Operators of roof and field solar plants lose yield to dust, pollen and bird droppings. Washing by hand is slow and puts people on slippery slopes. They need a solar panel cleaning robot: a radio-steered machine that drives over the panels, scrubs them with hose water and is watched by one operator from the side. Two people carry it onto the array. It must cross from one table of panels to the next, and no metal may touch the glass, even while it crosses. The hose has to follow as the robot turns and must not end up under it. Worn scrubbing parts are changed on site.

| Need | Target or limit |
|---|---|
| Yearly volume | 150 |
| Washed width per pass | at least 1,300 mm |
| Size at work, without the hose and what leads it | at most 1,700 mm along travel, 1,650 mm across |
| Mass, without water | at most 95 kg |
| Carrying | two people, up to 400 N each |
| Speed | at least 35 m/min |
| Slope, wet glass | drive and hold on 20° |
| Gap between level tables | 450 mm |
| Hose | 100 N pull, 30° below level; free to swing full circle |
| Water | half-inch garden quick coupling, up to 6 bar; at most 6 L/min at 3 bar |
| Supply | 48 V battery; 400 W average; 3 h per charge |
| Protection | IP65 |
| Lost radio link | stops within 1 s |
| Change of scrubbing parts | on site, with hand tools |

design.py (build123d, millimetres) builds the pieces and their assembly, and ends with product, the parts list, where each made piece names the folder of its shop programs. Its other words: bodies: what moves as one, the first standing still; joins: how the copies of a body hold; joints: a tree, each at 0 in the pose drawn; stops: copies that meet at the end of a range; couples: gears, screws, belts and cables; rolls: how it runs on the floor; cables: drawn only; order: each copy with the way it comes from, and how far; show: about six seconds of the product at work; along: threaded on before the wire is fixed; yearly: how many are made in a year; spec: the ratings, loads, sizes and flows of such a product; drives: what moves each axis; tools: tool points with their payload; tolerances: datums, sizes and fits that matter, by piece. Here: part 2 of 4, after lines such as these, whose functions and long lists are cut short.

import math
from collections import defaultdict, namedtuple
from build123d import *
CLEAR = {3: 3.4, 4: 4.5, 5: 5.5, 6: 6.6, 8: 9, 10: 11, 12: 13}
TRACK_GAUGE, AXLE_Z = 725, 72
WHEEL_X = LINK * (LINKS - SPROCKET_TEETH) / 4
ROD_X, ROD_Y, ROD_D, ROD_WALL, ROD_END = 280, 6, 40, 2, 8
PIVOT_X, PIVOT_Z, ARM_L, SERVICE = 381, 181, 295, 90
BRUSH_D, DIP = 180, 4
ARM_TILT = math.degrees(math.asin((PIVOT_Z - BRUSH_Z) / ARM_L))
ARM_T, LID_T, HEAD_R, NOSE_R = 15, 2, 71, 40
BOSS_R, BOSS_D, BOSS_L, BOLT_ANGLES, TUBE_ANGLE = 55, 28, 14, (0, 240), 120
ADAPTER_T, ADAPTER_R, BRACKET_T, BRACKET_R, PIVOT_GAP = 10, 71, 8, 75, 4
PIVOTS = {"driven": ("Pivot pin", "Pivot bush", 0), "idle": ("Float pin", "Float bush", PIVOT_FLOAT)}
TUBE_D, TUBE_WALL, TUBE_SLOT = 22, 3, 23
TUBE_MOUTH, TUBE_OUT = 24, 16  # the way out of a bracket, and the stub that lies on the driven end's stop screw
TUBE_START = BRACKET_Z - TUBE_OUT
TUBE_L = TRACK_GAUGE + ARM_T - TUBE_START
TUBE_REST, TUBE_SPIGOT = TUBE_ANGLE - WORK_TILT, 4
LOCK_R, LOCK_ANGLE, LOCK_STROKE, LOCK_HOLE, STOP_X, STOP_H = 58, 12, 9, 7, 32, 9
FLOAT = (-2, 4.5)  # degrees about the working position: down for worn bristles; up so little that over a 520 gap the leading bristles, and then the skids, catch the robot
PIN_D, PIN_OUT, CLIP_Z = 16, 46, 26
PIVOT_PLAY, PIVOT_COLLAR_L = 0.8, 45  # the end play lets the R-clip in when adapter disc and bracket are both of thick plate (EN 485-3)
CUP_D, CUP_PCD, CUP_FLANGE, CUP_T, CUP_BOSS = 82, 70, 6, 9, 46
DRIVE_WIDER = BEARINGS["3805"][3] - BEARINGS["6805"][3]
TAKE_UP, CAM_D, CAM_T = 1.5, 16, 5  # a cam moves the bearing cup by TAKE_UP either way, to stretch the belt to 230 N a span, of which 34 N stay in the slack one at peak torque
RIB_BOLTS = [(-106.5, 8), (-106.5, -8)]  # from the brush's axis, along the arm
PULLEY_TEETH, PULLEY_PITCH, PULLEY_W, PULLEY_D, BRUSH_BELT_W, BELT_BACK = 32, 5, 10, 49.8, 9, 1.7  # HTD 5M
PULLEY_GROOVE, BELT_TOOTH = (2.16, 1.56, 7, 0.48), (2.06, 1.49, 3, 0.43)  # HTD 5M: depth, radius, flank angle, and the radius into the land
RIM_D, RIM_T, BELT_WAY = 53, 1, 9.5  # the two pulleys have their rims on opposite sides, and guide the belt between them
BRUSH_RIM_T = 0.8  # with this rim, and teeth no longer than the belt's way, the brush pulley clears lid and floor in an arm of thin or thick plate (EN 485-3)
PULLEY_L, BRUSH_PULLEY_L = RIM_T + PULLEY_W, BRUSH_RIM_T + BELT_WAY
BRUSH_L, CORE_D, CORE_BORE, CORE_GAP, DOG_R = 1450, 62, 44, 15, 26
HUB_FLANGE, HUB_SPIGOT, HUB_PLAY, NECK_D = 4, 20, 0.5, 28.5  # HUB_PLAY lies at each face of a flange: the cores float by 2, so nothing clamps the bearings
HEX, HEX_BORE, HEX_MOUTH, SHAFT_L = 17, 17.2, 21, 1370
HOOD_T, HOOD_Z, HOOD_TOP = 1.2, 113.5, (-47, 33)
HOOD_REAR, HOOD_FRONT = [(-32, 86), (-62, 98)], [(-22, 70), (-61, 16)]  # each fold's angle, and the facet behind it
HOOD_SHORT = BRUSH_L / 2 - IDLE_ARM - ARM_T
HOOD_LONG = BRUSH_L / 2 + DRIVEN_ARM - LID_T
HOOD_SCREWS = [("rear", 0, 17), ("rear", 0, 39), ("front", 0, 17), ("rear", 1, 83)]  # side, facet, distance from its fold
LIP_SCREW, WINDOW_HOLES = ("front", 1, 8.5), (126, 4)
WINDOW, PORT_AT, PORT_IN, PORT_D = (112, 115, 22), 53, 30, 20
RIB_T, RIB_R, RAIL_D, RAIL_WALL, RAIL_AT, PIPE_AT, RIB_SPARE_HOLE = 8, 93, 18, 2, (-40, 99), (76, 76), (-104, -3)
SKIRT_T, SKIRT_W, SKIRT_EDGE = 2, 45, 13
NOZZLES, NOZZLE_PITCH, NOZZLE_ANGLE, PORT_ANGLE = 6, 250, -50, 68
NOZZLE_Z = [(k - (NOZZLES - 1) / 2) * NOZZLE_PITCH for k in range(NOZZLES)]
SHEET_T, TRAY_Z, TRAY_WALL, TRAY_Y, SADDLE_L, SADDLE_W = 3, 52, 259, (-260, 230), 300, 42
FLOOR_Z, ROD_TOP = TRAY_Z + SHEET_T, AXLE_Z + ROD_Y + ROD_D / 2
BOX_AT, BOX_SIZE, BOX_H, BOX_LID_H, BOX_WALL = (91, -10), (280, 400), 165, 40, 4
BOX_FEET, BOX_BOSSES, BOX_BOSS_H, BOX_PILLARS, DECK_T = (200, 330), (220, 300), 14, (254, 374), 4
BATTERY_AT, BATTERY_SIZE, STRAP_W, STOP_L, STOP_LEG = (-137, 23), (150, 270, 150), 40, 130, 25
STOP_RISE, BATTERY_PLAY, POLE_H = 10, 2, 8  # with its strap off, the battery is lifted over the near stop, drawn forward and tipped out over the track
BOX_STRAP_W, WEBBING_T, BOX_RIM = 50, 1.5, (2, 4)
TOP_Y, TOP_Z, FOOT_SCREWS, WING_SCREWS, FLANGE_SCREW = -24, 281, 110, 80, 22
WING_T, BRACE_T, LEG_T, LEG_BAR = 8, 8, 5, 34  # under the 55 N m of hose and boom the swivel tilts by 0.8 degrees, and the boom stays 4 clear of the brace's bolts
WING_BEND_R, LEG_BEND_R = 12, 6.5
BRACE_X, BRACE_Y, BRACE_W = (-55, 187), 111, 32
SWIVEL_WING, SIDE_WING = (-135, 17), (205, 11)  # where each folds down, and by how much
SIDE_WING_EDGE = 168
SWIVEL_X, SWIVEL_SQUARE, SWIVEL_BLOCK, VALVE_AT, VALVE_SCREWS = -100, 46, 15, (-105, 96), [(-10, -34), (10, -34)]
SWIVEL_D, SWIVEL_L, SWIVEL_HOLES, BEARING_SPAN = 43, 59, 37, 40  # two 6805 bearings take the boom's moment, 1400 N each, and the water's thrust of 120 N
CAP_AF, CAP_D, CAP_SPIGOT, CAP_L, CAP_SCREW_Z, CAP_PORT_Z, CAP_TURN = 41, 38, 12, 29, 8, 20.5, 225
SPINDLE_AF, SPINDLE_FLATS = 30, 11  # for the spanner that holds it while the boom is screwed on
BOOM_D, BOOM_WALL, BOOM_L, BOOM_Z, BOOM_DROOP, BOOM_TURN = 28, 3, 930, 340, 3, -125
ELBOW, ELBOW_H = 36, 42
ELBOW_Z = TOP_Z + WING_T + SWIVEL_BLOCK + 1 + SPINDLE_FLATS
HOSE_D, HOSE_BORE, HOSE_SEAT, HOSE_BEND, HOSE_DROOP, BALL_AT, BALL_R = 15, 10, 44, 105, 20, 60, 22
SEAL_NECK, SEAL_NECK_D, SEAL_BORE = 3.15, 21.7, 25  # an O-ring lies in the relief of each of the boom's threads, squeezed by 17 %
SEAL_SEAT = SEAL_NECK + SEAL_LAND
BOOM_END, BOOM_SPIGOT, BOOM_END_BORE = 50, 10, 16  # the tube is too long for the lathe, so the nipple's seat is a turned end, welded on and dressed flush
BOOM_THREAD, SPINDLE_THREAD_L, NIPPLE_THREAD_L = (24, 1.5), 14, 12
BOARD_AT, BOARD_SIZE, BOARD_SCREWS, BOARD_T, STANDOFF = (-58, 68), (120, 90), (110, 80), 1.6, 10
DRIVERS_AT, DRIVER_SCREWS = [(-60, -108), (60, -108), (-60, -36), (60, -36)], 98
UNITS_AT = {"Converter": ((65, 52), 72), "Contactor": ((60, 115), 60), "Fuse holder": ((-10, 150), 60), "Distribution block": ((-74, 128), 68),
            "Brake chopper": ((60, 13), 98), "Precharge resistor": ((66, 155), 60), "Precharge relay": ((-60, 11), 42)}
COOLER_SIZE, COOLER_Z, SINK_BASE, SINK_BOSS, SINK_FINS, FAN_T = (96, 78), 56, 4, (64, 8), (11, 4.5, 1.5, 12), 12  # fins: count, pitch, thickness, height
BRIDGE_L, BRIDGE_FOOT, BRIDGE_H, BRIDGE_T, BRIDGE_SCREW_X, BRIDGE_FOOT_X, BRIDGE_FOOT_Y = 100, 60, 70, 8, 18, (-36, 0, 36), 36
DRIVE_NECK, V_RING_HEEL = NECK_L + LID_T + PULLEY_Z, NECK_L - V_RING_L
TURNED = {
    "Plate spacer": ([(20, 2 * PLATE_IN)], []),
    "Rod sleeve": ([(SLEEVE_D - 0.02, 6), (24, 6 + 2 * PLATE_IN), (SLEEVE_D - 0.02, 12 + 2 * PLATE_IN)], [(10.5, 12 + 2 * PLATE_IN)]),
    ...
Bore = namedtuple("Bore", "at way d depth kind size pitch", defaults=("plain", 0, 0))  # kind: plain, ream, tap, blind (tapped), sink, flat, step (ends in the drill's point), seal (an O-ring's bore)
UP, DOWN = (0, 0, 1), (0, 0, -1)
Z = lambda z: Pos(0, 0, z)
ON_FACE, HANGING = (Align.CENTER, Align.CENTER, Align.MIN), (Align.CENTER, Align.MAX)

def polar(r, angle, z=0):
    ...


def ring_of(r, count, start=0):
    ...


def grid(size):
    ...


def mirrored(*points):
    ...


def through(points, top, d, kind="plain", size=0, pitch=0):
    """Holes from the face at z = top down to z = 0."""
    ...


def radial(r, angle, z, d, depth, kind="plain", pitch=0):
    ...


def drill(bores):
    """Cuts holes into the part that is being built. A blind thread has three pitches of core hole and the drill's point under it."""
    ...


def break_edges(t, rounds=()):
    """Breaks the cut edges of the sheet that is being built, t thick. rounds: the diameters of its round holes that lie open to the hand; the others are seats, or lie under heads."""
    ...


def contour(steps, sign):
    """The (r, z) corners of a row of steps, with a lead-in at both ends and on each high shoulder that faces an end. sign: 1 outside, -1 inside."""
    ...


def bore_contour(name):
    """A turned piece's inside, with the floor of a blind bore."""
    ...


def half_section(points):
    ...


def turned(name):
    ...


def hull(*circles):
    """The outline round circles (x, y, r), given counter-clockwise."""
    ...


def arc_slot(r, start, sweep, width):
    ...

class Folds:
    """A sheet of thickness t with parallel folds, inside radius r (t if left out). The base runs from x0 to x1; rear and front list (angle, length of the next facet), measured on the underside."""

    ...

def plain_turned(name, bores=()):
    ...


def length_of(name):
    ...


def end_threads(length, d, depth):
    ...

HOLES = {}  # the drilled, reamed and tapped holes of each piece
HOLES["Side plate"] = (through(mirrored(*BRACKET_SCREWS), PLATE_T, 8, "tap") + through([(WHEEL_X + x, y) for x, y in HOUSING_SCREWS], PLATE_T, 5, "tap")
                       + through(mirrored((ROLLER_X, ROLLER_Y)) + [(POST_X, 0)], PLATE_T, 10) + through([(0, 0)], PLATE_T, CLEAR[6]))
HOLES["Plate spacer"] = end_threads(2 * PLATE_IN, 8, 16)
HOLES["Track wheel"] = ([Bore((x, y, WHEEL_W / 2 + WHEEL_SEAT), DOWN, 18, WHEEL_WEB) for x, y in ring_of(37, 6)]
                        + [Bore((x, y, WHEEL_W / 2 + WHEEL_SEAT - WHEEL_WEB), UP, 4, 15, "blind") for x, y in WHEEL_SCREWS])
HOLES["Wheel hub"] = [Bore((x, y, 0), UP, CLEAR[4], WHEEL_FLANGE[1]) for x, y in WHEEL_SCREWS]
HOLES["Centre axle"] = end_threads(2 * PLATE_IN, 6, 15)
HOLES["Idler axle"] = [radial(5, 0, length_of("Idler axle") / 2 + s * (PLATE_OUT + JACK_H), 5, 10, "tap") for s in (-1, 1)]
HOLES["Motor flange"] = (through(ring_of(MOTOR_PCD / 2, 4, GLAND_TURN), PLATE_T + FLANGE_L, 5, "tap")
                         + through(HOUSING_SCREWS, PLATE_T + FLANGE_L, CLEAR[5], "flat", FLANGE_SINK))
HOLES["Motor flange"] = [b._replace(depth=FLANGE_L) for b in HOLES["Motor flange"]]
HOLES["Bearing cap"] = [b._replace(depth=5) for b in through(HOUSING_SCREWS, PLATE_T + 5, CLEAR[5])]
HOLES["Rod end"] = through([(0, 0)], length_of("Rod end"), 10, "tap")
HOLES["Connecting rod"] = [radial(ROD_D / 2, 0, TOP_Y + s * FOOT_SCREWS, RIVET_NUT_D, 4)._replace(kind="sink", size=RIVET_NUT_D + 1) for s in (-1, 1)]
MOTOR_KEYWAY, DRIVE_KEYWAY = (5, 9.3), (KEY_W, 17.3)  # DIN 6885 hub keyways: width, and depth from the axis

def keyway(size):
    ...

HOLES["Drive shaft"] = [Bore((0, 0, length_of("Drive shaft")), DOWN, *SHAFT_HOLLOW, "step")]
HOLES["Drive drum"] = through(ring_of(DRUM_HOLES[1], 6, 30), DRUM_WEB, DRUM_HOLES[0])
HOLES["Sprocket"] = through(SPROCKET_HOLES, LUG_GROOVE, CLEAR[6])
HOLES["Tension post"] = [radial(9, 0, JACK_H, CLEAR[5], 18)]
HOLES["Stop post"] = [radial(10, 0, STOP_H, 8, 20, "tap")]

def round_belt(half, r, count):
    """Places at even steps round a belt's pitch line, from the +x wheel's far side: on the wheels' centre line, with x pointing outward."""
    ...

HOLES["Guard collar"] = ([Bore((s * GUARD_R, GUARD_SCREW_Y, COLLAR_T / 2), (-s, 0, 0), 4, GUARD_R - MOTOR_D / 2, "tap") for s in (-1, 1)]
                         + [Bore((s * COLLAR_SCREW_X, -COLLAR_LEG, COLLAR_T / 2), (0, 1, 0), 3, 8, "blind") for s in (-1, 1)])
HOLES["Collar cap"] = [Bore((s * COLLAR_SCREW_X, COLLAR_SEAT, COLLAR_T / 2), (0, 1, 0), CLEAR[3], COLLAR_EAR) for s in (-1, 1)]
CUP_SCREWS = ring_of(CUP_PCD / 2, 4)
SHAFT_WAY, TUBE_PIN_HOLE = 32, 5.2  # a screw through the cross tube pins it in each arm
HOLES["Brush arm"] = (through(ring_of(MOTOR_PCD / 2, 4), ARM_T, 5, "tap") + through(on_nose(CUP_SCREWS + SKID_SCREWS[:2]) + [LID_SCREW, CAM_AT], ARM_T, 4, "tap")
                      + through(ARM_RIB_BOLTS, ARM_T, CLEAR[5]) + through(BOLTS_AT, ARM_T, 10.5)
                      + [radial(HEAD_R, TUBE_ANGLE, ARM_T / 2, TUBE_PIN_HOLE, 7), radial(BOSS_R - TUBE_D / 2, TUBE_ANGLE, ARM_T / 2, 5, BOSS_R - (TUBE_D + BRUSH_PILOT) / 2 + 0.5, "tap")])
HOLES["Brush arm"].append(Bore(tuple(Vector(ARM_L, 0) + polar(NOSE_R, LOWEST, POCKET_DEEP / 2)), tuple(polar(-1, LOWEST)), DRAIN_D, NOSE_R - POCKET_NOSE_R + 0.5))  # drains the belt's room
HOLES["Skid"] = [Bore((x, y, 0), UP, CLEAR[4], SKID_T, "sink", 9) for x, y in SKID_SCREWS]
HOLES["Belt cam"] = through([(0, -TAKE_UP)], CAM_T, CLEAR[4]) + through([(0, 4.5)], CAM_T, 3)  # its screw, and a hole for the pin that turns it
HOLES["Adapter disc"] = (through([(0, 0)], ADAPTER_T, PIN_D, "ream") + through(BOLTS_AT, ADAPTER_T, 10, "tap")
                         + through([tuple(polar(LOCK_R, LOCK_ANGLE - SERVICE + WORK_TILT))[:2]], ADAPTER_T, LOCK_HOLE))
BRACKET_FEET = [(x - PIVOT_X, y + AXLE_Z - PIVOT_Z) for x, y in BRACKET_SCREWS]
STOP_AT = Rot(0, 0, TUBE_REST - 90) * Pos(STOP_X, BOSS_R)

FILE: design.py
LOCK_AT = tuple(polar(LOCK_R, LOCK_ANGLE))[:2]
HOLES["Pivot bracket"] = (through([(0, 0)], BRACKET_T, 20, "ream") + through([tuple(STOP_AT.position)[:2]], BRACKET_T, 12, "ream")
                          + through([LOCK_AT], BRACKET_T, 12, "tap", pitch=1.5))


def bracket_blank():
    """The cross tube runs in the arc slot, which ends in the service position. When the module is off its pins, the tube lifts out through the slot's mouth."""
    end_play = math.degrees((TUBE_SLOT - TUBE_D) / 2 / BOSS_R)
    outline = hull((0, 0, BRACKET_R), *[(x, y, 12) for x, y in BRACKET_FEET])
    windows = [arc_slot(BOSS_R, TUBE_REST + FLOAT[0], SERVICE - FLOAT[0] - end_play, TUBE_SLOT)] + [arc_slot(28, a - 30, 60, 14) for a in (45, 165, 285)]
    with BuildSketch() as sketch:
        add(outline)
        add(windows, mode=Mode.SUBTRACT)
        with Locations(mouth := polar(BOSS_R, TUBE_ANGLE - ARM_TILT)):
            Rectangle(TUBE_MOUTH, BRACKET_R, align=(Align.CENTER, Align.MIN), mode=Mode.SUBTRACT)
        fillet(sketch.vertices().filter_by(lambda v: v.Y > mouth.Y + 1 and abs(abs(v.X - mouth.X) - TUBE_MOUTH / 2) < 0.01), 2)
        with Locations((WHEEL_X - PIVOT_X, AXLE_Z - PIVOT_Z)):
            Circle(35, mode=Mode.SUBTRACT)
        with Locations(*BRACKET_FEET):
            Circle(CLEAR[8] / 2, mode=Mode.SUBTRACT)
    return sketch.sketch


def make_pivot_bracket():
    with BuildPart() as part:
        extrude(bracket_blank(), BRACKET_T)
        drill(HOLES["Pivot bracket"])
    return part.part


for name, _, _ in PIVOTS.values():
    HOLES[name] = [radial(PIN_D / 2, 0, length_of(name) - PIN_OUT + CLIP_Z, 3.3, PIN_D)]
HOLES["Pivot collar"] = [radial(13, 0, CLIP_Z - PIVOT_PLAY, 3.3, 26)]
HOLES["Cross tube"] = [radial(TUBE_D / 2, 0, z + ARM_T / 2 - TUBE_START, TUBE_PIN_HOLE, TUBE_D) for z in (0, TRACK_GAUGE)]
HOLES["Core hub"] = [Bore((x, y, 0), UP, 5, HUB_FLANGE, "ream") for x, y in ring_of(DOG_R, 2)]
HOLES["Motor pulley"] = [radial(PULLEY_D / 2, 180, RIM_T + PULLEY_W / 2, 4, PULLEY_D / 2 - 6, "tap")]
HOLES["Brush shaft"] = [b._replace(at=(0, 0, b.at[2] - SHAFT_L / 2)) for b in end_threads(SHAFT_L, 8, 20)]


def make_arm_spacer():
    return plain_turned("Arm spacer")


def make_tube_end():
    return plain_turned("Tube end")


def make_pivot_pin():
    return plain_turned("Pivot pin", HOLES["Pivot pin"])


def make_pivot_bush():
    return plain_turned("Pivot bush")


def make_float_pin():
    return plain_turned("Float pin", HOLES["Float pin"])


def make_float_bush():
    return plain_turned("Float bush")


def make_pivot_collar():
    return plain_turned("Pivot collar", HOLES["Pivot collar"])


def cup_slots():
    with BuildSketch() as sketch:
        with Locations(*CUP_SCREWS):
            SlotCenterToCenter(2 * TAKE_UP, CLEAR[4])
    return sketch.sketch


def cup(name):
    with BuildPart() as part:
        revolve(turned(name), Axis.Z)
        extrude(cup_slots(), CUP_FLANGE, mode=Mode.SUBTRACT)
    return part.part


def make_bearing_cup():
    return cup("Bearing cup")


def make_drive_cup():
    return cup("Drive cup")


def make_end_hub():
    return plain_turned("End hub")


def make_cross_tube():
    with BuildPart() as part:
        Cylinder(TUBE_D / 2, TUBE_L, align=ON_FACE)
        Hole(TUBE_D / 2 - TUBE_WALL)
        drill(HOLES["Cross tube"])
    return part.part


def ribbed_plug(d, wall):
    r = d / 2 - wall
    with BuildPart() as part:
        revolve(half_section([(0, -10), (r - 0.5, -10), (r + 0.02, -9), (r + 0.02, 0), (d / 2, 0), (d / 2, 1), (d / 2 - 2, 2.5), (0, 2.5)]), Axis.Z)
    return part.part


def make_tube_cap():
    return ribbed_plug(TUBE_D, TUBE_WALL)


def make_rail_cap():
    return ribbed_plug(RAIL_D, RAIL_WALL)


def hexagon(across_flats):
    with BuildSketch() as sketch:
        RegularPolygon(across_flats / 2, 6, major_radius=False)
    return sketch.sketch


def hexagon_way(length):
    """Cuts the brush shaft's way, with a cone at each mouth, into the part that is being built."""
    extrude(hexagon(HEX_BORE), length, mode=Mode.SUBTRACT)
    drill([Bore((0, 0, z), way, HEX, 2, "sink", HEX_MOUTH) for z, way in ((0, UP), (length, DOWN))])


def hub(name):
    with BuildPart() as part:
        revolve(turned(name), Axis.Z)
        hexagon_way(length_of(name))
        drill(HOLES.get(name, ()))
    return part.part


def make_core_hub():
    return hub("Core hub")


def make_idle_sleeve():
    return hub("Idle sleeve")


Flank = namedtuple("Flank", "centre foot top corner land")


def htd_flank(depth, r, lean, edge, curved):
    """One flank of an HTD tooth or groove that lies on +x: the centre of its round end, both ends of its straight part,
    the centre of the radius that follows, and where that meets the land, which is curved on a pulley and flat on a belt."""
    outside, along, across = PULLEY_D / 2, polar(1, lean), polar(1, lean + 90)
    centre = Vector(outside - depth + r, 0)
    start = centre + across * (r + edge)
    run = math.sqrt((outside - edge) ** 2 - start.dot(across) ** 2) - start.dot(along) if curved else (outside - edge - start.X) / along.X
    corner = start + along * run
    return Flank(centre, centre + across * r, corner - across * edge, corner, corner + (corner.normalized() if curved else Vector(1, 0)) * edge)


def htd_form(sizes, curved):
    (_, r, _, edge), flank = sizes, htd_flank(*sizes, curved)
    beyond = PULLEY_D / 2 + 1
    with BuildSketch() as sketch:
        with BuildLine():
            RadiusArc(flank.centre - Vector(r, 0), flank.foot, r)
            Line(flank.foot, flank.top)
            RadiusArc(flank.top, flank.land, -edge)
            Polyline(flank.land, (beyond, flank.land.Y), (beyond, 0))
            mirror(about=Plane.XZ)
        make_face()
    return sketch.sketch


def pulley_grooves(z):
    groove = htd_form(PULLEY_GROOVE, curved=True)
    with BuildSketch(Plane.XY.offset(z)) as sketch:
        with PolarLocations(0, PULLEY_TEETH):
            add(groove)
    return sketch.sketch


def make_motor_pulley():
    with BuildPart() as part:
        revolve(turned("Motor pulley"), Axis.Z)
        extrude(pulley_grooves(RIM_T), PULLEY_W, dir=UP, mode=Mode.SUBTRACT)
        extrude(keyway(MOTOR_KEYWAY), PULLEY_L, mode=Mode.SUBTRACT)
        drill(HOLES["Motor pulley"])
    return part.part


def make_brush_pulley():
    with BuildPart() as part:
        revolve(turned("Brush pulley"), Axis.Z)
        extrude(pulley_grooves(DRIVE_NECK + BRUSH_RIM_T), BELT_WAY, dir=UP, mode=Mode.SUBTRACT)
        hexagon_way(length_of("Brush pulley"))
    return part.part


def make_toothed_belt():
    teeth, tooth = PULLEY_TEETH + 2 * ARM_L // PULLEY_PITCH, htd_form(BELT_TOOTH, curved=False)
    with BuildPart() as part:
        with BuildSketch():
            SlotCenterToCenter(ARM_L, PULLEY_D + 2 * BELT_BACK)
            SlotCenterToCenter(ARM_L, PULLEY_D, mode=Mode.SUBTRACT)
            with Locations(*round_belt(ARM_L / 2, PULLEY_TEETH * PULLEY_PITCH / (2 * math.pi), teeth)):
                add(tooth)
        extrude(amount=BRUSH_BELT_W, dir=UP)
    return part.part


def make_brush_shaft():
    with BuildPart() as part:
        extrude(hexagon(HEX), SHAFT_L / 2, both=True)
        drill(HOLES["Brush shaft"])
    return part.part


BRUSH_LENGTHS = {"Short brush": HOOD_SHORT - CORE_GAP, "Middle brush": TRACK_GAUGE - ARM_T - LID_T - 2 * CORE_GAP - DRIVE_WIDER, "Long brush": HOOD_LONG - CORE_GAP}


def brush(length, splayed_ends):
    """A tufted core; beside an arm the tufts lean out to narrow the gap, and the core has two holes for the hub's pins.

    The middle one leans only as far as its hubs reach: with the shaft drawn out, it drops from between the arms with both hubs in it.
    """
    lean, rows = HUB_FLANGE if splayed_ends == 2 else CORE_GAP - 2.5, 30
    far = lean if splayed_ends == 2 else 0
    with BuildPart() as part:
        revolve(half_section([(CORE_BORE / 2, 0), (44, 0), (BRUSH_D / 2, -lean), (BRUSH_D / 2, length + far), *[(44, length)][:splayed_ends - 1], (CORE_BORE / 2, length)]), Axis.Z)
        with BuildSketch(Plane.XY.offset(-CORE_GAP)):
            with PolarLocations(0, rows):
                Polygon((60, 0), (BRUSH_D / 2 + 1, -1), (BRUSH_D / 2 + 1, 1), align=None)
        extrude(amount=length + 2 * CORE_GAP, mode=Mode.SUBTRACT)
        drill([Bore((x, y, z), way, 5.2, 12.5) for x, y in ring_of(DOG_R, 2) for z, way in ((0, UP), (length, DOWN))[:splayed_ends]])
    return part.part


def make_short_brush():
    return brush(BRUSH_LENGTHS["Short brush"], 1)


def make_middle_brush():
    return brush(BRUSH_LENGTHS["Middle brush"], 2)


def make_long_brush():
    return brush(BRUSH_LENGTHS["Long brush"], 1)


def make_r_clip():
    """Its bow is drawn 0.2 into the collar that it grips."""
    with BuildPart() as part:
        with BuildLine() as path:
            FilletPolyline((-22, 0), (42, 0), (42, 16), (26, 16), (15.2, 5), (5.9, 14.3), (-5.9, 14.3), (-15.2, 5), (-24, 13), radius=4)
        with BuildSketch(Plane.YZ.offset(-22)):
            Circle(1.5)
        sweep(path=path.wire())
    return part.part


def make_plunger_body():
    """Sprung index plunger M12 x 1.5."""
    with BuildPart() as part:
        revolve(half_section([(0, -BRACKET_T), (6, -BRACKET_T), (6, 20), (0, 20)]), Axis.Z)
        extrude(hexagon(14), 5)
        Hole(3.03)
        with Locations((0, 0, 15 - LOCK_STROKE)):
            Cylinder(4.55, LOCK_STROKE + 2, align=ON_FACE, mode=Mode.SUBTRACT)
    return part.part


def make_plunger_pin():
    tip, collar = -BRACKET_T - LOCK_STROKE, 15 - LOCK_STROKE
    with BuildPart() as part:
        revolve(half_section([(0, tip), (2.3, tip), (3, tip + 1), (3, collar), (4.5, collar), (4.5, collar + 2), (3, collar + 2), (3, 26), (0, 26)]), Axis.Z)
        with Locations((0, 0, 35)):
            Torus(11, 1.2, rotation=(0, 90, 0))
    return part.part


# ---------------------------------------------------------------- hoods and spray pipes
HOOD = Folds(HOOD_T, *HOOD_TOP, HOOD_REAR, HOOD_FRONT)


def on_rib(side, facet, distance):
    """A point of the hood's inside in a rib's sketch, and the way into the rib."""
    place = Pos(0, 0, HOOD_Z) * HOOD.top(side, facet, distance, 0) * Pos(0, 0, -HOOD_T)
    way = Plane(place).z_dir
    return Vector(place.position.X, place.position.Z), Vector(-way.X, -way.Z)


def edge_screws(length):
    """Where along a hood its lip and its skirt have their screws."""
    return [k * (length / 2 - PORT_IN) for k in ((-1, 0, 1) if length == HOOD_LONG else (-1, 1))]


def hood_blank(length):
    rear, front = HOOD.ends["rear"], HOOD.ends["front"]
    with BuildSketch() as sketch:
        with Locations(((rear + front) / 2, 0)):
            RectangleRounded(front - rear, length, 2)
        with Locations((HOOD_TOP[0], 0)):
            RectangleRounded(*WINDOW, mode=Mode.SUBTRACT)
            with Locations(*mirrored((WINDOW_HOLES[0] / 2, 0))):
                Circle(WINDOW_HOLES[1] / 2, mode=Mode.SUBTRACT)
        with Locations(*[(HOOD.flat(*at), y) for at in (LIP_SCREW, HOOD_SCREWS[-1]) for y in edge_screws(length)]):
            Circle(CLEAR[4] / 2, mode=Mode.SUBTRACT)
        for s in (-1, 1):
            with Locations((HOOD.flat("front", 0, PORT_AT), s * (length / 2 - PORT_IN))):
                Circle(PORT_D / 2, mode=Mode.SUBTRACT)
            with Locations(*[(HOOD.flat(*at), s * (length - RIB_T) / 2) for at in HOOD_SCREWS]):
                Circle(CLEAR[4] / 2, mode=Mode.SUBTRACT)
    return sketch.sketch


def make_short_hood():
    with BuildPart() as part:
        add(HOOD.fold(hood_blank(HOOD_SHORT)))
        break_edges(HOOD_T, [PORT_D])
    return part.part


def make_long_hood():
    with BuildPart() as part:
        add(HOOD.fold(hood_blank(HOOD_LONG)))
        break_edges(HOOD_T, [PORT_D])
    return part.part


def skirt_blank(length):
    with BuildSketch() as sketch:
        with Locations((SKIRT_EDGE - SKIRT_W / 2, 0)):
            RectangleRounded(SKIRT_W, length, 2)
        with Locations(*[(0, s * (length - RIB_T) / 2) for s in (-1, 1)], *[(0, y) for y in edge_screws(length)]):
            Circle(2.1, mode=Mode.SUBTRACT)
    return sketch.sketch


def make_short_skirt():
    with BuildPart() as part:
        extrude(skirt_blank(HOOD_SHORT), SKIRT_T)
    return part.part


def make_long_skirt():
    with BuildPart() as part:
        extrude(skirt_blank(HOOD_LONG), SKIRT_T)
    return part.part


RIB_HOLES = [tuple(Vector(x, y).rotate(Axis.Z, -ARM_TILT))[:2] for x, y in RIB_BOLTS]
RIB_SET_SCREWS = [(Vector(RAIL_AT), 90), (Vector(PIPE_AT), PORT_ANGLE)]
HOLES["Hood rib"] = through(RIB_HOLES + [RIB_SPARE_HOLE], RIB_T, CLEAR[5])
for at, depth, kind in zip(HOOD_SCREWS, (10, 9, 9, 9), ("blind", "tap", "tap", "blind")):
    HOLES["Hood rib"].append(Bore(tuple(on_rib(*at)[0] + Vector(0, 0, RIB_T / 2)), tuple(on_rib(*at)[1]), 4, depth, kind))
for (centre, angle), corner in zip(RIB_SET_SCREWS, HOOD_TOP):
    wall = (Vector(corner, HOOD_Z) - centre).dot(polar(1, angle))
    HOLES["Hood rib"].append(Bore(tuple(centre + polar(wall, angle, RIB_T / 2)), tuple(polar(-1, angle)), 4, wall - RAIL_D / 2 + 1, "tap"))


def rib_blank():
    corner = lambda side, facet, distance=0: on_rib(side, facet, distance)[0]
    heel, lip = corner("rear", 1, HOOD_REAR[1][1]), corner("front", 1, HOOD_FRONT[1][1])
    facets = [lip, corner("front", 1), corner("front", 0), corner("rear", 0), corner("rear", 1), heel]
    with BuildSketch() as windows:
        Polygon(*facets, align=None)
        offset(amount=-7, kind=Kind.INTERSECTION)
        Circle(RIB_R + 5.5, mode=Mode.SUBTRACT)
        with BuildSketch(mode=Mode.INTERSECT):
            for a, b in ((58, 103), (128, 147)):
                Polygon((0, 0), polar(200, a), polar(200, b), align=None)
        fillet(windows.vertices(), 2.5)
    with BuildSketch() as sketch:
        Polygon(*facets, (-RIB_R - 4, heel.Y), (1 - RIB_R, 0), (0, 0), (60, 58), (96, 58), align=None)
        Circle(RIB_R, mode=Mode.SUBTRACT)
        fillet(sketch.vertices().filter_by(lambda v: Vector(v).length > RIB_R + 1), 3)
        add(windows.sketch, mode=Mode.SUBTRACT)
        with Locations(RAIL_AT, PIPE_AT):
            Circle(RAIL_D / 2 + 0.15, mode=Mode.SUBTRACT)
    return sketch.sketch


def make_hood_rib():
    with BuildPart() as part:
        extrude(rib_blank(), RIB_T)
        drill(HOLES["Hood rib"])
    return part.part


def make_hood_rail():
    with BuildPart() as part:
        Cylinder(RAIL_D / 2, BRUSH_L)
        Hole(RAIL_D / 2 - RAIL_WALL)
    return part.part


PORT_Z, PIPE_WALL = BRUSH_L / 2 - PORT_IN, 3
PIPE_HOLE, SADDLE_FACE, PORT_STUD = 7, 17.5, 7
HOLES["Spray pipe"] = ([radial(RAIL_D / 2, NOZZLE_ANGLE, z, PIPE_HOLE, 5) for z in NOZZLE_Z] + [radial(RAIL_D / 2, PORT_ANGLE, s * PORT_Z, PIPE_HOLE, 5) for s in (-1, 1)]
                       + [Bore((0, 0, s * BRUSH_L / 2), (0, 0, -s), 14, 12, "blind", 0, 1.5) for s in (-1, 1)])


def make_spray_pipe():
    with BuildPart() as part:
        Cylinder(RAIL_D / 2, BRUSH_L)
        Hole(RAIL_D / 2 - PIPE_WALL)
        drill(HOLES["Spray pipe"])
    return part.part


CLIP_R, CLIP_W, CLIP_BACK, LEDGE, CLIP_STRAP, CLIP_PINCH = 12.5, 22, 1.5, (3, 13.5, 1), (14, 0.8), 0.3


def strap_line(more=0):
    """The inside of a clip's strap, round the pipe and the two ledges; it is CLIP_PINCH short, and so draws the body onto the pipe."""
    x, y, r = LEDGE
    return hull((CLIP_PINCH, 0, RAIL_D / 2 + more), (x, -y, r + more), (x, y, r + more))


def pipe_clip(boss_d, boss_l, bores):
    """Strap-on body for 18 mm pipe; x points along its boss. Its sealed spigot enters a hole of the pipe and keeps it from turning."""
    (x, y, r), (width, t) = LEDGE, CLIP_STRAP
    cheek = (CLIP_W - width - 0.2) / 2
    with BuildPart() as part:
        with BuildSketch():
            Circle(CLIP_R)
            with Locations((CLIP_BACK, 0)):
                Rectangle(2 * CLIP_R, 3 * CLIP_R, align=(Align.MAX, Align.CENTER), mode=Mode.SUBTRACT)
            with Locations((x, 0)):
                SlotCenterToCenter(2 * y, 2 * r, rotation=90)
        extrude(amount=CLIP_W / 2, both=True)
        with Locations(*[(x, side, z) for side, z in grid((2 * y, CLIP_W - cheek))]):  # the strap lies between these cheeks
            Cylinder(r + t, cheek)
        with Locations(Plane.YZ):
            Cylinder(boss_d / 2, boss_l, align=ON_FACE)
        Cylinder(RAIL_D / 2, CLIP_W, mode=Mode.SUBTRACT)
        with Locations(Plane.YZ.offset(RAIL_D / 2 - PIPE_WALL)):
            Cylinder(PIPE_HOLE / 2, 4, align=ON_FACE)
        drill([Bore((boss_l, 0, 0), (-1, 0, 0), d, depth) for d, depth in bores])
    return part.part


def make_clip_strap():
    """Its two hooks snap behind the body's ledges, and take the 23 N with which 6 bar push the spigot out"""
    width, t = CLIP_STRAP
    with BuildPart() as part:
        with BuildSketch():
            add(strap_line(t))
            add(strap_line(), mode=Mode.SUBTRACT)
            with Locations((CLIP_BACK, 0)):
                Rectangle(CLIP_R, 2 * CLIP_R, align=(Align.MIN, Align.CENTER), mode=Mode.SUBTRACT)
        extrude(amount=width / 2, both=True)
    return part.part


def make_nozzle_holder():
    return pipe_clip(14, 29, [(4, 29)])


def make_pipe_saddle():
    return pipe_clip(16, SADDLE_FACE, [(5, SADDLE_FACE), (10, PORT_STUD + 0.6)])


def make_nozzle_cap():
    with BuildPart() as part:
        revolve(half_section([(2, 29), (7, 29), (7, 22), (11, 22), (11, 34), (7, 41), (1, 41), (1, 37), (2, 36)]), Axis.Z)
    return part.part


def plug(d, length, head):
    with BuildPart() as part:
        Cylinder(d / 2, length, align=(Align.CENTER, Align.CENTER, Align.MAX))
        if head:
            Cylinder(d / 2 + 2, head, align=ON_FACE)
        extrude(hexagon(d / 2).moved(Pos(0, 0, head)), -5, mode=Mode.SUBTRACT)
    return part.part


def make_pipe_plug():
    return plug(14, 9, 0)


def make_port_plug():
    return plug(10, PORT_STUD, 3)


def make_inlet_fitting():
    """Push-in fitting M10 x 1 for 10 mm tube."""
    with BuildPart() as part:
        revolve(half_section([(3.25, -PORT_STUD), (5, -PORT_STUD), (5, 0), (8, 0), (8, 18), (7, 18), (7, 21), (5, 21), (5, 6), (3.25, 6)]), Axis.Z)
    return part.part


# ---------------------------------------------------------------- carrier, top plate and boom
SADDLE = [(90, ROD_TOP - TRAY_Z), (-90, SADDLE_W), (-90, 20)]
TRAY = Folds(SHEET_T, -TRAY_WALL, TRAY_WALL, SADDLE, SADDLE)
STRAP_X, BOX_STRAP_X = BATTERY_SIZE[0] / 2, BOX_SIZE[0] / 2 + BOX_RIM[0]
STOP_SCREWS = [(x, 15) for x in (-50, 50)]
STOP_PLACES = [Pos(*BATTERY_AT) * Rot(0, 0, a) * Pos(0, (BATTERY_SIZE[1] + BATTERY_PLAY) / 2) for a in (0, 180)]
HOLES["Battery stop"] = through(STOP_SCREWS, SHEET_T, CLEAR[5])

def tray_blank():
    with BuildSketch() as sketch:
        with Locations((0, sum(TRAY_Y) / 2)):
            RectangleRounded(2 * TRAY_WALL - 20, TRAY_Y[1] - TRAY_Y[0], 25)
        RectangleRounded(2 * TRAY.ends["front"], SADDLE_L, 4)
        for at, size in (((-142, -178), (78, 66, 15)), ((0, -232), (130, 30, 12)), (BOX_AT, (150, 260, 25)), (BATTERY_AT, (110, 220, 20))):
            with Locations(at):
                RectangleRounded(*size, mode=Mode.SUBTRACT)
        for (x, y), half, width in ((BATTERY_AT, STRAP_X, STRAP_W), (BOX_AT, BOX_STRAP_X, BOX_STRAP_W)):
            with Locations(*[(x + s * (half + 2), y) for s in (-1, 1)]):
                RectangleRounded(4, width + 4, 1, mode=Mode.SUBTRACT)
        saddle_screws = [(TRAY.flat(side, 1, ROD_X - TRAY_WALL), TOP_Y + s * FOOT_SCREWS) for side in ("rear", "front") for s in (-1, 1)]
        with Locations(*saddle_screws, *[p * Pos(at) for p in STOP_PLACES for at in STOP_SCREWS], *[(BOX_AT[0] + x, BOX_AT[1] + y) for x, y in grid(BOX_FEET)]):
            Circle(3, mode=Mode.SUBTRACT)
    return sketch.sketch


def make_carrier_tray():
    with BuildPart() as part:
        add(TRAY.fold(tray_blank()))
        break_edges(SHEET_T)
    return part.part


def make_battery_stop():
    with BuildPart() as part:
        with BuildSketch(Plane.YZ):
            Polygon((0, 0), (STOP_LEG, 0), (STOP_LEG, SHEET_T), (SHEET_T, SHEET_T), (SHEET_T, STOP_RISE), (0, STOP_RISE), align=None)
        extrude(amount=STOP_L / 2, both=True)
        drill(HOLES["Battery stop"])
    return part.part


# A leg's x runs upward, its z along the robot's +x.
SIDE_LEG_X, SWIVEL_LEG_X, SADDLE_TOP = TRAY_WALL - SHEET_T, -TRAY_WALL, ROD_TOP + SHEET_T
wing_height = lambda wing, x: TOP_Z - abs(x - wing[0]) * math.tan(math.radians(wing[1]))
LEGS = {"Side leg": Folds(LEG_T, SADDLE_TOP, wing_height(SIDE_WING, SIDE_LEG_X), [(90, 44)], [(90 + SIDE_WING[1], 34)], LEG_BEND_R),
        "Swivel leg": Folds(LEG_T, SADDLE_TOP + LEG_T, wing_height(SWIVEL_WING, SWIVEL_LEG_X), [(-90, 41)], [(90 - SWIVEL_WING[1], 34)], LEG_BEND_R)}
LEG_FOOT_SCREW = {"Side leg": ROD_X - SIDE_LEG_X, "Swivel leg": ROD_X + SWIVEL_LEG_X}
LEG_SCREWS = {"Side leg": (-WING_SCREWS, -17, 17, WING_SCREWS), "Swivel leg": (-WING_SCREWS, WING_SCREWS)}
for name, leg in LEGS.items():  # drilled after folding
    seats = [leg.top("rear", 0, LEG_FOOT_SCREW[name], s * FOOT_SCREWS) for s in (-1, 1)] + [leg.top("front", 0, FLANGE_SCREW, y) for y in LEG_SCREWS[name]]
    HOLES[name] = [Bore(tuple(seat.position), tuple(-Plane(seat).z_dir), 6, LEG_T) for seat in seats]


def leg_blank(name):
    leg, foot_w, top_w = LEGS[name], FOOT_SCREWS + 14, WING_SCREWS + 12
    low, high = leg.bends["rear", 0][0] + 14, leg.bends["front", 0][0] - 14
    half = [(leg.ends["rear"], foot_w), (low, foot_w), (high, top_w), (leg.ends["front"], top_w)]
    window = [(low + 8, foot_w - LEG_BAR), (high - 8, top_w - LEG_BAR)]
    with BuildSketch() as sketch:
        Polygon(*[(x, -y) for x, y in half], *half[::-1], align=None)
        fillet(sketch.vertices(), 6)
        with BuildSketch(mode=Mode.SUBTRACT) as opening:
            Polygon(*[(x, -y) for x, y in window], *window[::-1], align=None)
            fillet(opening.vertices(), 12)
    return sketch.sketch


def make_side_leg():
    with BuildPart() as part:
        add(LEGS["Side leg"].fold(leg_blank("Side leg")))
        drill(HOLES["Side leg"])
    return part.part


def make_swivel_leg():
    with BuildPart() as part:
        add(LEGS["Swivel leg"].fold(leg_blank("Swivel leg")))
        drill(HOLES["Swivel leg"])
    return part.part


down_slope = lambda wing, x: abs(x - wing[0]) / math.cos(math.radians(wing[1]))
WINGS = {"Side wing": Folds(WING_T, SIDE_WING_EDGE, SIDE_WING[0], front=[(-SIDE_WING[1], 88)], r=WING_BEND_R),
         "Swivel wing": Folds(WING_T, SWIVEL_WING[0], -38, rear=[(-SWIVEL_WING[1], 132)], r=WING_BEND_R)}
WING_FIXING = {"Side wing": ("front", 0, down_slope(SIDE_WING, SIDE_LEG_X) + FLANGE_SCREW), "Swivel wing": ("rear", 0, down_slope(SWIVEL_WING, SWIVEL_LEG_X) - FLANGE_SCREW)}
SWIVEL_SCREWS = grid((SWIVEL_HOLES, SWIVEL_HOLES))
VALVE_HOLES = [(VALVE_AT[0] + x, VALVE_AT[1] + y - TOP_Y) for x, y in VALVE_SCREWS]
for (name, wing), x in zip(WINGS.items(), BRACE_X[::-1]):  # drilled after folding
    seats = [wing.top(*WING_FIXING[name], y) for y in LEG_SCREWS[name.replace("wing", "leg")]] + [Pos(x, s * BRACE_Y, WING_T) for s in (-1, 1)]
    HOLES[name] = [Bore(tuple(seat.position), tuple(-Plane(seat).z_dir), CLEAR[5], WING_T) for seat in seats]
HOLES["Swivel wing"] += through([(SWIVEL_X + x, y) for x, y in SWIVEL_SCREWS] + VALVE_HOLES, WING_T, CLEAR[4])


def wing_blank(name):
    wing, side = WINGS[name], name == "Side wing"
    half = [(SIDE_WING_EDGE, 130), (245, 130), (wing.ends["front"], 88)] if side else [(wing.ends["rear"], 96), (-160, 100), (-76, 100), (-76, 130), (-38, 130)]
    with BuildSketch() as sketch:
        Polygon(*[(x, -y) for x, y in half], *half[::-1], align=None)
        corners = sketch.vertices().group_by(Axis.X)
        for pair, r in zip(corners, (12, 60, 30) if side else (12,) * len(corners)):
            fillet(pair, r)
        if not side:
            with Locations((SWIVEL_X, 0)):
                Circle(SWIVEL_D / 2 + 0.15, mode=Mode.SUBTRACT)
    return sketch.sketch


def make_side_wing():
    with BuildPart() as part:
        add(WINGS["Side wing"].fold(wing_blank("Side wing")))
        drill(HOLES["Side wing"])
    return part.part


def make_swivel_wing():
    with BuildPart() as part:
        add(WINGS["Swivel wing"].fold(wing_blank("Swivel wing")))
        drill(HOLES["Swivel wing"])
    return part.part


BRACE_SCREWS = [(x, s * BRACE_Y) for x in BRACE_X for s in (-1, 1)]
HOLES["Cross brace"] = through(BRACE_SCREWS, BRACE_T, CLEAR[5])


def brace_blank():
    span = BRACE_X[1] - BRACE_X[0]
    with BuildSketch() as sketch:
        with Locations((sum(BRACE_X) / 2, 0)):
            for s in (-1, 1):
                SlotCenterToCenter(math.hypot(span, 2 * BRACE_Y), BRACE_W, rotation=s * math.degrees(math.atan2(2 * BRACE_Y, span)))
        fillet(sketch.vertices().sort_by_distance((sum(BRACE_X) / 2, 0, 0))[:4], 8)
    return sketch.sketch


def make_cross_brace():
    with BuildPart() as part:
        extrude(brace_blank(), BRACE_T)
        drill(HOLES["Cross brace"])
    return part.part


CAP_SCREWS, CAP_PORT, CAP_WEEP = (30, 150, 270), 90, 210  # the weep hole lets a leak out before it reaches the bearings
HOLES["Swivel housing"] = ([Bore((x, y, SWIVEL_L), DOWN, 4, SWIVEL_BLOCK, "tap") for x, y in SWIVEL_SCREWS]
                           + [radial(SWIVEL_D / 2, CAP_TURN - a, CAP_SPIGOT - CAP_SCREW_Z, CLEAR[3], 3) for a in CAP_SCREWS])
HOLES["Swivel cap"] = ([radial(CAP_D / 2, a, CAP_SCREW_Z, 3, 6.5, "blind") for a in CAP_SCREWS]
                       + [radial(CAP_AF / 2, CAP_PORT, CAP_PORT_Z, 10, 15, "tap", 1), Bore(tuple(polar(13.5, CAP_WEEP, CAP_L)), DOWN, 3, CAP_L - 4)])
boom_socket = lambda at, way, depth: [Bore(at, way, SEAL_BORE, SEAL_SEAT, "seal"), Bore(at, way, BOOM_THREAD[0], depth, "blind", 0, BOOM_THREAD[1])]
HOLES["Boom elbow"] = boom_socket((0, 0, 0), UP, 22) + [radial(ELBOW / 2, 0, BOOM_Z - ELBOW_Z, 12, ELBOW / 2)]
HOLES["Boom end"] = boom_socket((0, 0, length_of("Boom end")), DOWN, 20)


def make_swivel_housing():
    with BuildPart() as part:
        revolve(turned("Swivel housing"), Axis.Z)
        Box(SWIVEL_SQUARE, SWIVEL_SQUARE, SWIVEL_L, align=ON_FACE, mode=Mode.INTERSECT)
        drill(HOLES["Swivel housing"])
    return part.part


def turned_from_hexagon(name, across_flats):
    with BuildPart() as part:
        revolve(turned(name), Axis.Z)
        extrude(hexagon(across_flats), length_of(name), mode=Mode.INTERSECT)
        drill(HOLES.get(name, ()))
    return part.part


def make_swivel_cap():
    return turned_from_hexagon("Swivel cap", CAP_AF)


def make_swivel_spindle():
    return turned_from_hexagon("Swivel spindle", SPINDLE_AF)


def make_hose_nipple():
    return plain_turned("Hose nipple")


def make_boom_elbow():
    with BuildPart() as part:
        with BuildSketch():
            RectangleRounded(ELBOW, ELBOW, 2)
        extrude(amount=ELBOW_H)
        drill(HOLES["Boom elbow"])
    return part.part


def make_boom_tube():
    with BuildPart() as part:
        with BuildSketch(Plane.YZ.offset(BOOM_L - BOOM_END)):
            Circle(BOOM_D / 2)
            Circle(BOOM_D / 2 - BOOM_WALL, mode=Mode.SUBTRACT)
        extrude(amount=-BOOM_L)
        split(bisect_by=Plane((0, 0, 0), z_dir=(1, 0, math.tan(math.radians(BOOM_DROOP)))))
    return part.part


def make_boom_end():
    """Its narrow rim, on which the nipple's collar seats, has no chamfer outside."""
    outside = contour(TURNED["Boom end"][0], 1)[:-2] + [(BOOM_D / 2, length_of("Boom end"))]
    with BuildPart() as part:
        revolve(half_section(outside + bore_contour("Boom end")[::-1]), Axis.Z)
        drill(HOLES["Boom end"])
    return part.part


def make_coupling_sleeve():
    inside = [(4.5, 34), (4.5, 22.3), (7.95, 22.3), (7.95, 13.5), (8.6, 12.8), (8.6, 10.1), (7, 10.1), (7, 9), (8.6, 7)]
    with BuildPart() as part:
        revolve(half_section([(8.6, 0), (15, 0), (17, 3), (15.5, 16), (17, 30), (15, 34), *inside]), Axis.Z)
    return part.part


def make_coupling_nut():
    with BuildPart() as part:
        revolve(half_section([(4.5, 34), (15, 34), (15, 50), (11, 62), (7.5, 62), (7.5, 44), (4.5, 44)]), Axis.Z)
    return part.part


HOSE_TAIL = Z(HOSE_BEND) * Rot(0, HOSE_DROOP, 0)


def make_hose_end():
    """The supply hose from the coupling to the far side of its ball."""
    with BuildPart() as part:
        with BuildLine() as path:
            FilletPolyline((0, 0, HOSE_SEAT), (0, 0, HOSE_BEND), (HOSE_TAIL * Z(BALL_AT + BALL_R)).position, radius=200)
        with BuildSketch(Plane.XY.offset(HOSE_SEAT)):
            Circle(HOSE_D / 2)
            Circle(HOSE_BORE / 2, mode=Mode.SUBTRACT)
        sweep(path=path.wire())
    return part.part


def make_hose_ball():
    with BuildPart() as part:
        Sphere(BALL_R)
        Hole(HOSE_D / 2)
        drill([Bore((x, -BALL_R, 0), (0, 1, 0), 7, BALL_R - 5) for x in (-13, 13)])  # the wells of its clamp screws
    return part.part


VALVE_PORT_Z = -19


def make_valve_body():
    """Plug valve with a push-in inlet and a Y-piece at its outlet."""
    with BuildPart() as part:
        with BuildSketch():
            with Locations((0, -13)):
                RectangleRounded(40, 58, 5)
        extrude(amount=-32)
        with Locations(Plane((0, 0, VALVE_PORT_Z), z_dir=(-1, 0, 0))):
            Cylinder(9, 62, align=ON_FACE)
        with BuildSketch(Plane((0, 16, VALVE_PORT_Z), (1, 0, 0), (0, 1, 0))):
            SlotOverall(36, 18)
        extrude(amount=34)
        drill([Bore((0, 0, 0), DOWN, 16, 28), Bore((0, 0, VALVE_PORT_Z), (-1, 0, 0), 7, 62), Bore((-62, 0, VALVE_PORT_Z), (1, 0, 0), 10, 14),
               Bore((0, 0, VALVE_PORT_Z), (0, 1, 0), 7, 29), Bore((-12, 26, VALVE_PORT_Z), (1, 0, 0), 7.5, 24)]
              + [Bore((x, 50, VALVE_PORT_Z), (0, -1, 0), d, depth) for x in (-9, 9) for d, depth in ((10, 14), (6.5, 24))]
              + [Bore((x, y, 0), DOWN, 4, 10) for x, y in VALVE_SCREWS])
    return part.part


def make_valve_knob():
    with BuildPart() as part:
        revolve(half_section([(0, -28), (7.98, -28), (7.98, 0), (15, 0), (15, 16), (12, 19), (0, 19)]), Axis.Z)
        with Locations((0, 0, WING_T + 2)):
            Box(44, 9, 11, align=ON_FACE)
        drill([Bore((3, 0, VALVE_PORT_Z), (-1, 0, 0), 7, 12), Bore((0, -3, VALVE_PORT_Z), (0, 1, 0), 6.8, 12)])
    return part.part


# ---------------------------------------------------------------- electronics box
def on_wall(wall, along, z, turn=0):
    """A place on the outside of the box, z pointing out of the wall and y up."""
    angle, half = {"near": (0, BOX_SIZE[1] / 2), "right": (90, BOX_SIZE[0] / 2), "far": (180, BOX_SIZE[1] / 2)}[wall]
    return Rot(0, 0, angle) * Pos(along, -half, z) * Rot(90, 0, 0) * Rot(0, 0, turn)


SOCKETS = {"left brush": on_wall("near", -79, 105, 180), "right brush": on_wall("near", 79, 105), "spare": on_wall("near", -79, 48), "charger": on_wall("near", 79, 48),
           "near track": on_wall("right", 158, 82, 180), "far track": on_wall("far", 95, 100), "battery": on_wall("far", 95, 45)}
FAN_AT, LAMP_AT = on_wall("near", 0, COOLER_Z), on_wall("right", 118, 118)
STOP_BOX_AT, SWITCH_AT, VENT_AT, RECEIVER_AT = on_wall("far", -25, 66), on_wall("far", -90, 125), on_wall("far", -90, 55), on_wall("far", 35, 140)
STOP_BOX = (68, 44, 76)  # it holds the stop button out from the wall, facing up, where nothing is over it
STOP_BUTTON_AT = STOP_BOX_AT * Pos(0, STOP_BOX[1] / 2, 52) * Rot(-90, 0, 0)
FAN_SCREWS, RECEIVER_SCREWS, STOP_BOX_SCREWS = grid((82, 62)), mirrored((32, 0)), mirrored((18, 0))
into = lambda place, d, depth=BOX_WALL: Bore(tuple(place.position), tuple(-Plane(place).z_dir), d, depth)
PANEL_UNITS = [("Socket", place, 20) for place in SOCKETS.values()] + [("Vent", VENT_AT, 20), ("Lamp", LAMP_AT, 22), ("Main switch", SWITCH_AT, 22)]
WALL_UNITS = [("Heat sink", FAN_AT, FAN_SCREWS, SINK_BOSS[0] + 2), ("Receiver", RECEIVER_AT, RECEIVER_SCREWS, 8),
              ("Stop box", STOP_BOX_AT, STOP_BOX_SCREWS, 12)]  # screwed on from inside; their gaskets cover all their holes
BOX_THREADS = ([Bore((x, y, 0), UP, 5, 10) for x, y in grid(BOX_FEET)] + [Bore((x, y, BOX_BOSS_H), DOWN, 4, 9) for x, y in grid(BOX_BOSSES)]
               + [Bore((x, y, BOX_H), DOWN, 5, 16) for x, y in grid(BOX_PILLARS)])


def make_box():
    with BuildPart() as part:
        with BuildSketch():
            RectangleRounded(*BOX_SIZE, 8)
        extrude(amount=BOX_H)
        with BuildSketch(Plane.XY.offset(BOX_WALL)):
            Rectangle(BOX_SIZE[0] - 2 * BOX_WALL, BOX_SIZE[1] - 2 * BOX_WALL)
            with Locations(*grid(BOX_PILLARS)):
                RectangleRounded(22, 22, 6, mode=Mode.SUBTRACT)
        extrude(amount=BOX_H, mode=Mode.SUBTRACT)
        with Locations(*grid(BOX_FEET), *grid(BOX_BOSSES)):
            Cylinder(7, BOX_BOSS_H, align=ON_FACE)
        drill(BOX_THREADS + [into(place, d + 0.3) for _, place, d in PANEL_UNITS] + [into(place, d) for _, place, _, d in WALL_UNITS]
              + [into(place * Pos(at), CLEAR[4]) for _, place, points, _ in WALL_UNITS for at in points])
    return part.part


def make_box_lid():
    """With its foamed-in seal."""
    with BuildPart() as part:
        with BuildSketch():
            RectangleRounded(*BOX_SIZE, 8)
        extrude(amount=BOX_LID_H)
        chamfer(part.faces().sort_by(Axis.Z)[-1].edges(), 4)
        with BuildSketch(Plane.YZ):
            for s in (-1, 1):
                Polygon((s * (BOX_SIZE[1] / 2 - 22), BOX_LID_H), (s * BOX_SIZE[1] / 2, BOX_LID_H - 18), (s * BOX_SIZE[1] / 2, BOX_LID_H), align=None)
        extrude(amount=BOX_SIZE[0], both=True, mode=Mode.SUBTRACT)
        with BuildSketch():
            RectangleRounded(BOX_SIZE[0] + 2 * BOX_RIM[0], BOX_SIZE[1] + 2 * BOX_RIM[0], 10)
        extrude(amount=BOX_RIM[1])
        with BuildSketch():
            Rectangle(BOX_SIZE[0] - 2 * BOX_WALL, BOX_SIZE[1] - 48)
        extrude(amount=BOX_LID_H - BOX_WALL - 1, mode=Mode.SUBTRACT)
        drill(through(grid(BOX_PILLARS), BOX_LID_H, CLEAR[5], "flat", (13, BOX_LID_H - 13)))
    return part.part


unit_screws = lambda at, spacing: [(at[0] + s * spacing / 2, at[1]) for s in (-1, 1)]
UNIT_SCREWS = [p for at in DRIVERS_AT for p in unit_screws(at, DRIVER_SCREWS)] + [p for at, spacing in UNITS_AT.values() for p in unit_screws(at, spacing)]
BOARD_POSTS = [(BOARD_AT[0] + x, BOARD_AT[1] + y) for x, y in grid(BOARD_SCREWS)]
HOLES["Mounting plate"] = through(UNIT_SCREWS, DECK_T, 4, "tap") + through(BOARD_POSTS, DECK_T, 4.2)
BRIDGE_AT = Vector(0, SINK_BOSS[1] - BOX_SIZE[1] / 2, BOX_BOSS_H - BRIDGE_T)  # its heel, in the box
BRIDGE_SCREWS, BRIDGE_FOOT_SCREWS = mirrored((BRIDGE_SCREW_X, 0)), [(x, BRIDGE_AT.Y + BRIDGE_FOOT_Y) for x in BRIDGE_FOOT_X]
HOLES["Heat bridge"] = (through([(x, BRIDGE_FOOT_Y) for x in BRIDGE_FOOT_X], BRIDGE_T, 4, "tap")
                        + [Bore((x, BRIDGE_T, COOLER_Z - BRIDGE_AT.Z), (0, -1, 0), CLEAR[6], BRIDGE_T) for x, _ in BRIDGE_SCREWS])  # wide, so that its foot can be set level with the bosses


def make_heat_bridge():
    """An angle whose foot lies under the mounting plate and whose back lies on the heat sink's boss"""
    with BuildPart() as part:
        with BuildSketch(Plane.YZ):
            Polygon((0, 0), (BRIDGE_FOOT, 0), (BRIDGE_FOOT, BRIDGE_T), (BRIDGE_T, BRIDGE_T), (BRIDGE_T, BRIDGE_H), (0, BRIDGE_H), align=None)
        extrude(amount=BRIDGE_L / 2, both=True)
        drill(HOLES["Heat bridge"])
    return part.part


def mounting_plate_blank():
    """The drivers' heat spreader"""
    with BuildSketch() as sketch:
        RectangleRounded(246, 340, 10)
        with Locations(*grid(BOX_BOSSES)):
            Circle(CLEAR[4] / 2, mode=Mode.SUBTRACT)
        with Locations(*BRIDGE_FOOT_SCREWS):
            SlotCenterToCenter(2, CLEAR[4], rotation=90, mode=Mode.SUBTRACT)
    return sketch.sketch


def make_mounting_plate():
    with BuildPart() as part:
        extrude(mounting_plate_blank(), DECK_T)
        drill(HOLES["Mounting plate"])
    return part.part


def make_control_board():
    with BuildPart() as part:
        with BuildSketch():
            Rectangle(*BOARD_SIZE)
            with Locations(*grid(BOARD_SCREWS)):
                Circle(1.6, mode=Mode.SUBTRACT)
        extrude(amount=BOARD_T)
    return part.part


# The bought units on the mounting plate
UNIT_SIZES = {"Motor driver": (84, 70, 30), "Converter": (58, 48, 24), "Contactor": (44, 44, 52), "Fuse holder": (46, 18, 22), "Distribution block": (56, 24, 26),
              "Brake chopper": (84, 24, 30), "Precharge resistor": (48, 16, 16), "Precharge relay": (30, 20, 26)}


def flanged_unit(name, spacing):
    """A potted unit on a base with two screw holes; its terminals look upward."""
    length, width, height = UNIT_SIZES[name]
    with BuildPart() as part:
        with BuildSketch():
            RectangleRounded(spacing + 12, width, 3)
        extrude(amount=3)
        with BuildSketch():
            RectangleRounded(length, width, 2)
        extrude(amount=height)
        with Locations((0, 0, height)):
            Box(length - 8, 12, 6, align=ON_FACE)
        drill(through(unit_screws((0, 0), spacing), 3, CLEAR[4]))
    return part.part


def make_socket():
    """Han 3A screw-in housing, M20 x 1.5, with its locking lever."""
    with BuildPart() as part:
        Cylinder(10, 10, align=(Align.CENTER, Align.CENTER, Align.MAX))
        with BuildSketch():
            RectangleRounded(28, 28, 4)
        extrude(amount=24)
        with Locations((0, 0, 12)):
            Box(34, 12, 12, align=ON_FACE)
            Box(22, 40, 6, align=ON_FACE)
    return part.part


PLUG_EXIT = (40, 0, 46)


def make_plug():
    with BuildPart() as part:
        with BuildSketch(Plane.XY.offset(24)):
            RectangleRounded(27, 27, 4)
        extrude(amount=36)
        chamfer(part.faces().sort_by(Axis.Z)[-1].edges(), 3)
        with Locations(Plane((0, 0, PLUG_EXIT[2]), z_dir=(1, 0, 0))):
            Cylinder(8.5, PLUG_EXIT[0], align=ON_FACE)
        with BuildSketch(Plane((18, 0, PLUG_EXIT[2]), z_dir=(1, 0, 0))):
            RegularPolygon(11.5, 6)
        extrude(amount=14)
    return part.part


def make_socket_cap():
    with BuildPart() as part:
        with BuildSketch(Plane.XY.offset(24)):
            RectangleRounded(27, 27, 4)
        extrude(amount=12)
        chamfer(part.faces().sort_by(Axis.Z)[-1].edges(), 2)
    return part.part


SINK_THREADS = [Bore((x, y, 0), UP, 4, 10) for x, y in FAN_SCREWS] + [Bore((x, y, -SINK_BOSS[1]), UP, 5, 10) for x, y in BRIDGE_SCREWS]
FAN_LEAD = (0, 26)  # potted in the boss, above the heat bridge


def make_heat_sink():
    """Its base shuts the wall's opening on a gasket, so no air enters the box"""
    count, pitch, t, height = SINK_FINS
    with BuildPart() as part:
        with BuildSketch():
            RectangleRounded(*COOLER_SIZE, 8)
        extrude(amount=SINK_BASE)
        with BuildSketch(Plane.XY.offset(SINK_BASE)):
            with GridLocations(0, pitch, 1, count):
                Rectangle(COOLER_SIZE[0] - 8, t)
            with Locations(*FAN_SCREWS):
                Circle(4.5)
        extrude(amount=height)
        Cylinder(SINK_BOSS[0] / 2, SINK_BOSS[1], align=(Align.CENTER, Align.CENTER, Align.MAX))
        drill(SINK_THREADS)
    return part.part


def make_fan():
    """Draws through its finger guard, and blows along the fins and out at both sides."""
    fins = SINK_FINS[3]
    with BuildPart() as part:
        with BuildSketch(Plane.XY.offset(SINK_BASE)):
            RectangleRounded(*COOLER_SIZE, 8)
        extrude(amount=fins + FAN_T)
        with BuildSketch(Plane.XY.offset(SINK_BASE)):
            RectangleRounded(COOLER_SIZE[0] - 4, COOLER_SIZE[1] - 4, 6)
            with GridLocations(0, 14, 1, 3):
                Rectangle(COOLER_SIZE[0], 10)
        extrude(amount=fins, mode=Mode.SUBTRACT)
        with BuildSketch(Plane.XY.offset(SINK_BASE + fins)):
            for r in (35, 28, 21):
                Circle(r)
                Circle(r - 5, mode=Mode.SUBTRACT)
            for a in (45, 135):
                Rectangle(72, 4, rotation=a, mode=Mode.SUBTRACT)
        extrude(amount=FAN_T, mode=Mode.SUBTRACT)
        drill([Bore((x, y, SINK_BASE + fins + FAN_T), DOWN, 9, 4) for x, y in FAN_SCREWS])
    return part.part


def panel_unit(thread, behind, head):
    """Stands in a wall on its gasket, with a nut behind; head: its (r, z) outline in front."""
    body = thread / 2 - 1.2
    with BuildPart() as part:
        revolve(half_section([(0, -behind), (body, -behind), (body, -10), (thread / 2, -10), (thread / 2, 0), *head]), Axis.Z)
    return part.part


def panel_nut(d):
    with BuildPart() as part:
        extrude(hexagon(d + 4), 4)
        Hole(d / 2)
    return part.part


def make_panel_nut_m20():
    return panel_nut(20)


def make_panel_nut_m22():
    return panel_nut(22)


def make_lamp():
    return panel_unit(22, 30, [(14, 0), (14, 10), (9, 18), (0, 20)])


def make_stop_box():
    with BuildPart() as part:
        Box(*STOP_BOX, align=ON_FACE)
        fillet(part.edges().filter_by(Axis.Z), 5)
        drill([Bore((x, y, 0), UP, 4, 10) for x, y in STOP_BOX_SCREWS])
    return part.part


def make_stop_button():
    with BuildPart() as part:
        revolve(half_section([(0, 0), (15, 0), (15, 10), (9, 10), (9, 20), (20, 20), (20, 28), (12, 33), (0, 34)]), Axis.Z)
    return part.part


def make_main_switch():
    with BuildPart() as part:
        add(panel_unit(22, 30, [(22, 0), (22, 8), (14, 14), (0, 14)]))
        Box(10, 42, 28, align=ON_FACE)
    return part.part


def make_vent():
    with BuildPart() as part:
        add(panel_unit(20, 11, [(15, 0), (15, 14), (0, 16)]))
        drill([Bore((0, 0, -11), UP, 15, 22)] + [radial(15, a, 7, 7, 30) for a in (0, 90)])
    return part.part


def make_receiver():
    with BuildPart() as part:
        with Locations((0, 25, 0)):
            Box(84, 80, 30, align=ON_FACE)
        fillet(part.edges().filter_by(lambda e: e.center().Z > 1), 6)
        drill([Bore((x, y, 0), UP, 4, 10) for x, y in RECEIVER_SCREWS])
        with Locations((0, 22, 0)):  # clear of the lid's rim
            Box(90, 50, 3, align=(Align.CENTER, Align.MIN, Align.MIN), mode=Mode.SUBTRACT)
    return part.part


TERMINALS = [(57, -117), (57, -93)]


def make_battery():
    with BuildPart() as part:
        with BuildSketch():
            RectangleRounded(*BATTERY_SIZE[:2], 6)
        extrude(amount=BATTERY_SIZE[2])
        chamfer(part.faces().sort_by(Axis.Z)[-1].edges(), 2)
        with BuildSketch(Plane.XY.offset(BATTERY_SIZE[2] - 24)):
            Rectangle(*BATTERY_SIZE[:2])
            RectangleRounded(BATTERY_SIZE[0] - 2, BATTERY_SIZE[1] - 2, 5, mode=Mode.SUBTRACT)
        extrude(amount=2, mode=Mode.SUBTRACT)
        with Locations(*[(x, y, BATTERY_SIZE[2]) for x, y in TERMINALS]):
            Cylinder(9, POLE_H, align=ON_FACE)
        with Locations((-25, -58, BATTERY_SIZE[2])):  # a pull loop
            Box(70, 20, POLE_H, align=ON_FACE)
            Box(62, 20, POLE_H - WEBBING_T, align=ON_FACE, mode=Mode.SUBTRACT)
    return part.part


def strap(half, width, buckle):
    """Webbing round a unit and the tray under it; half: the corners that it lies on at one side, from below."""
    with BuildPart() as part:
        with BuildSketch(Plane.XZ):
            inside = Polygon(*half, *[(-x, z) for x, z in half[::-1]], align=None)
            offset(amount=WEBBING_T)
            add(inside, mode=Mode.SUBTRACT)
        extrude(amount=width / 2, both=True)
        with Locations((buckle, 0, half[-1][1])):
            Box(36, width + 6, 8, align=ON_FACE)
    return part.part


def make_battery_strap():
    return strap([(STRAP_X, -SHEET_T), (STRAP_X, BATTERY_SIZE[2])], STRAP_W, -35)
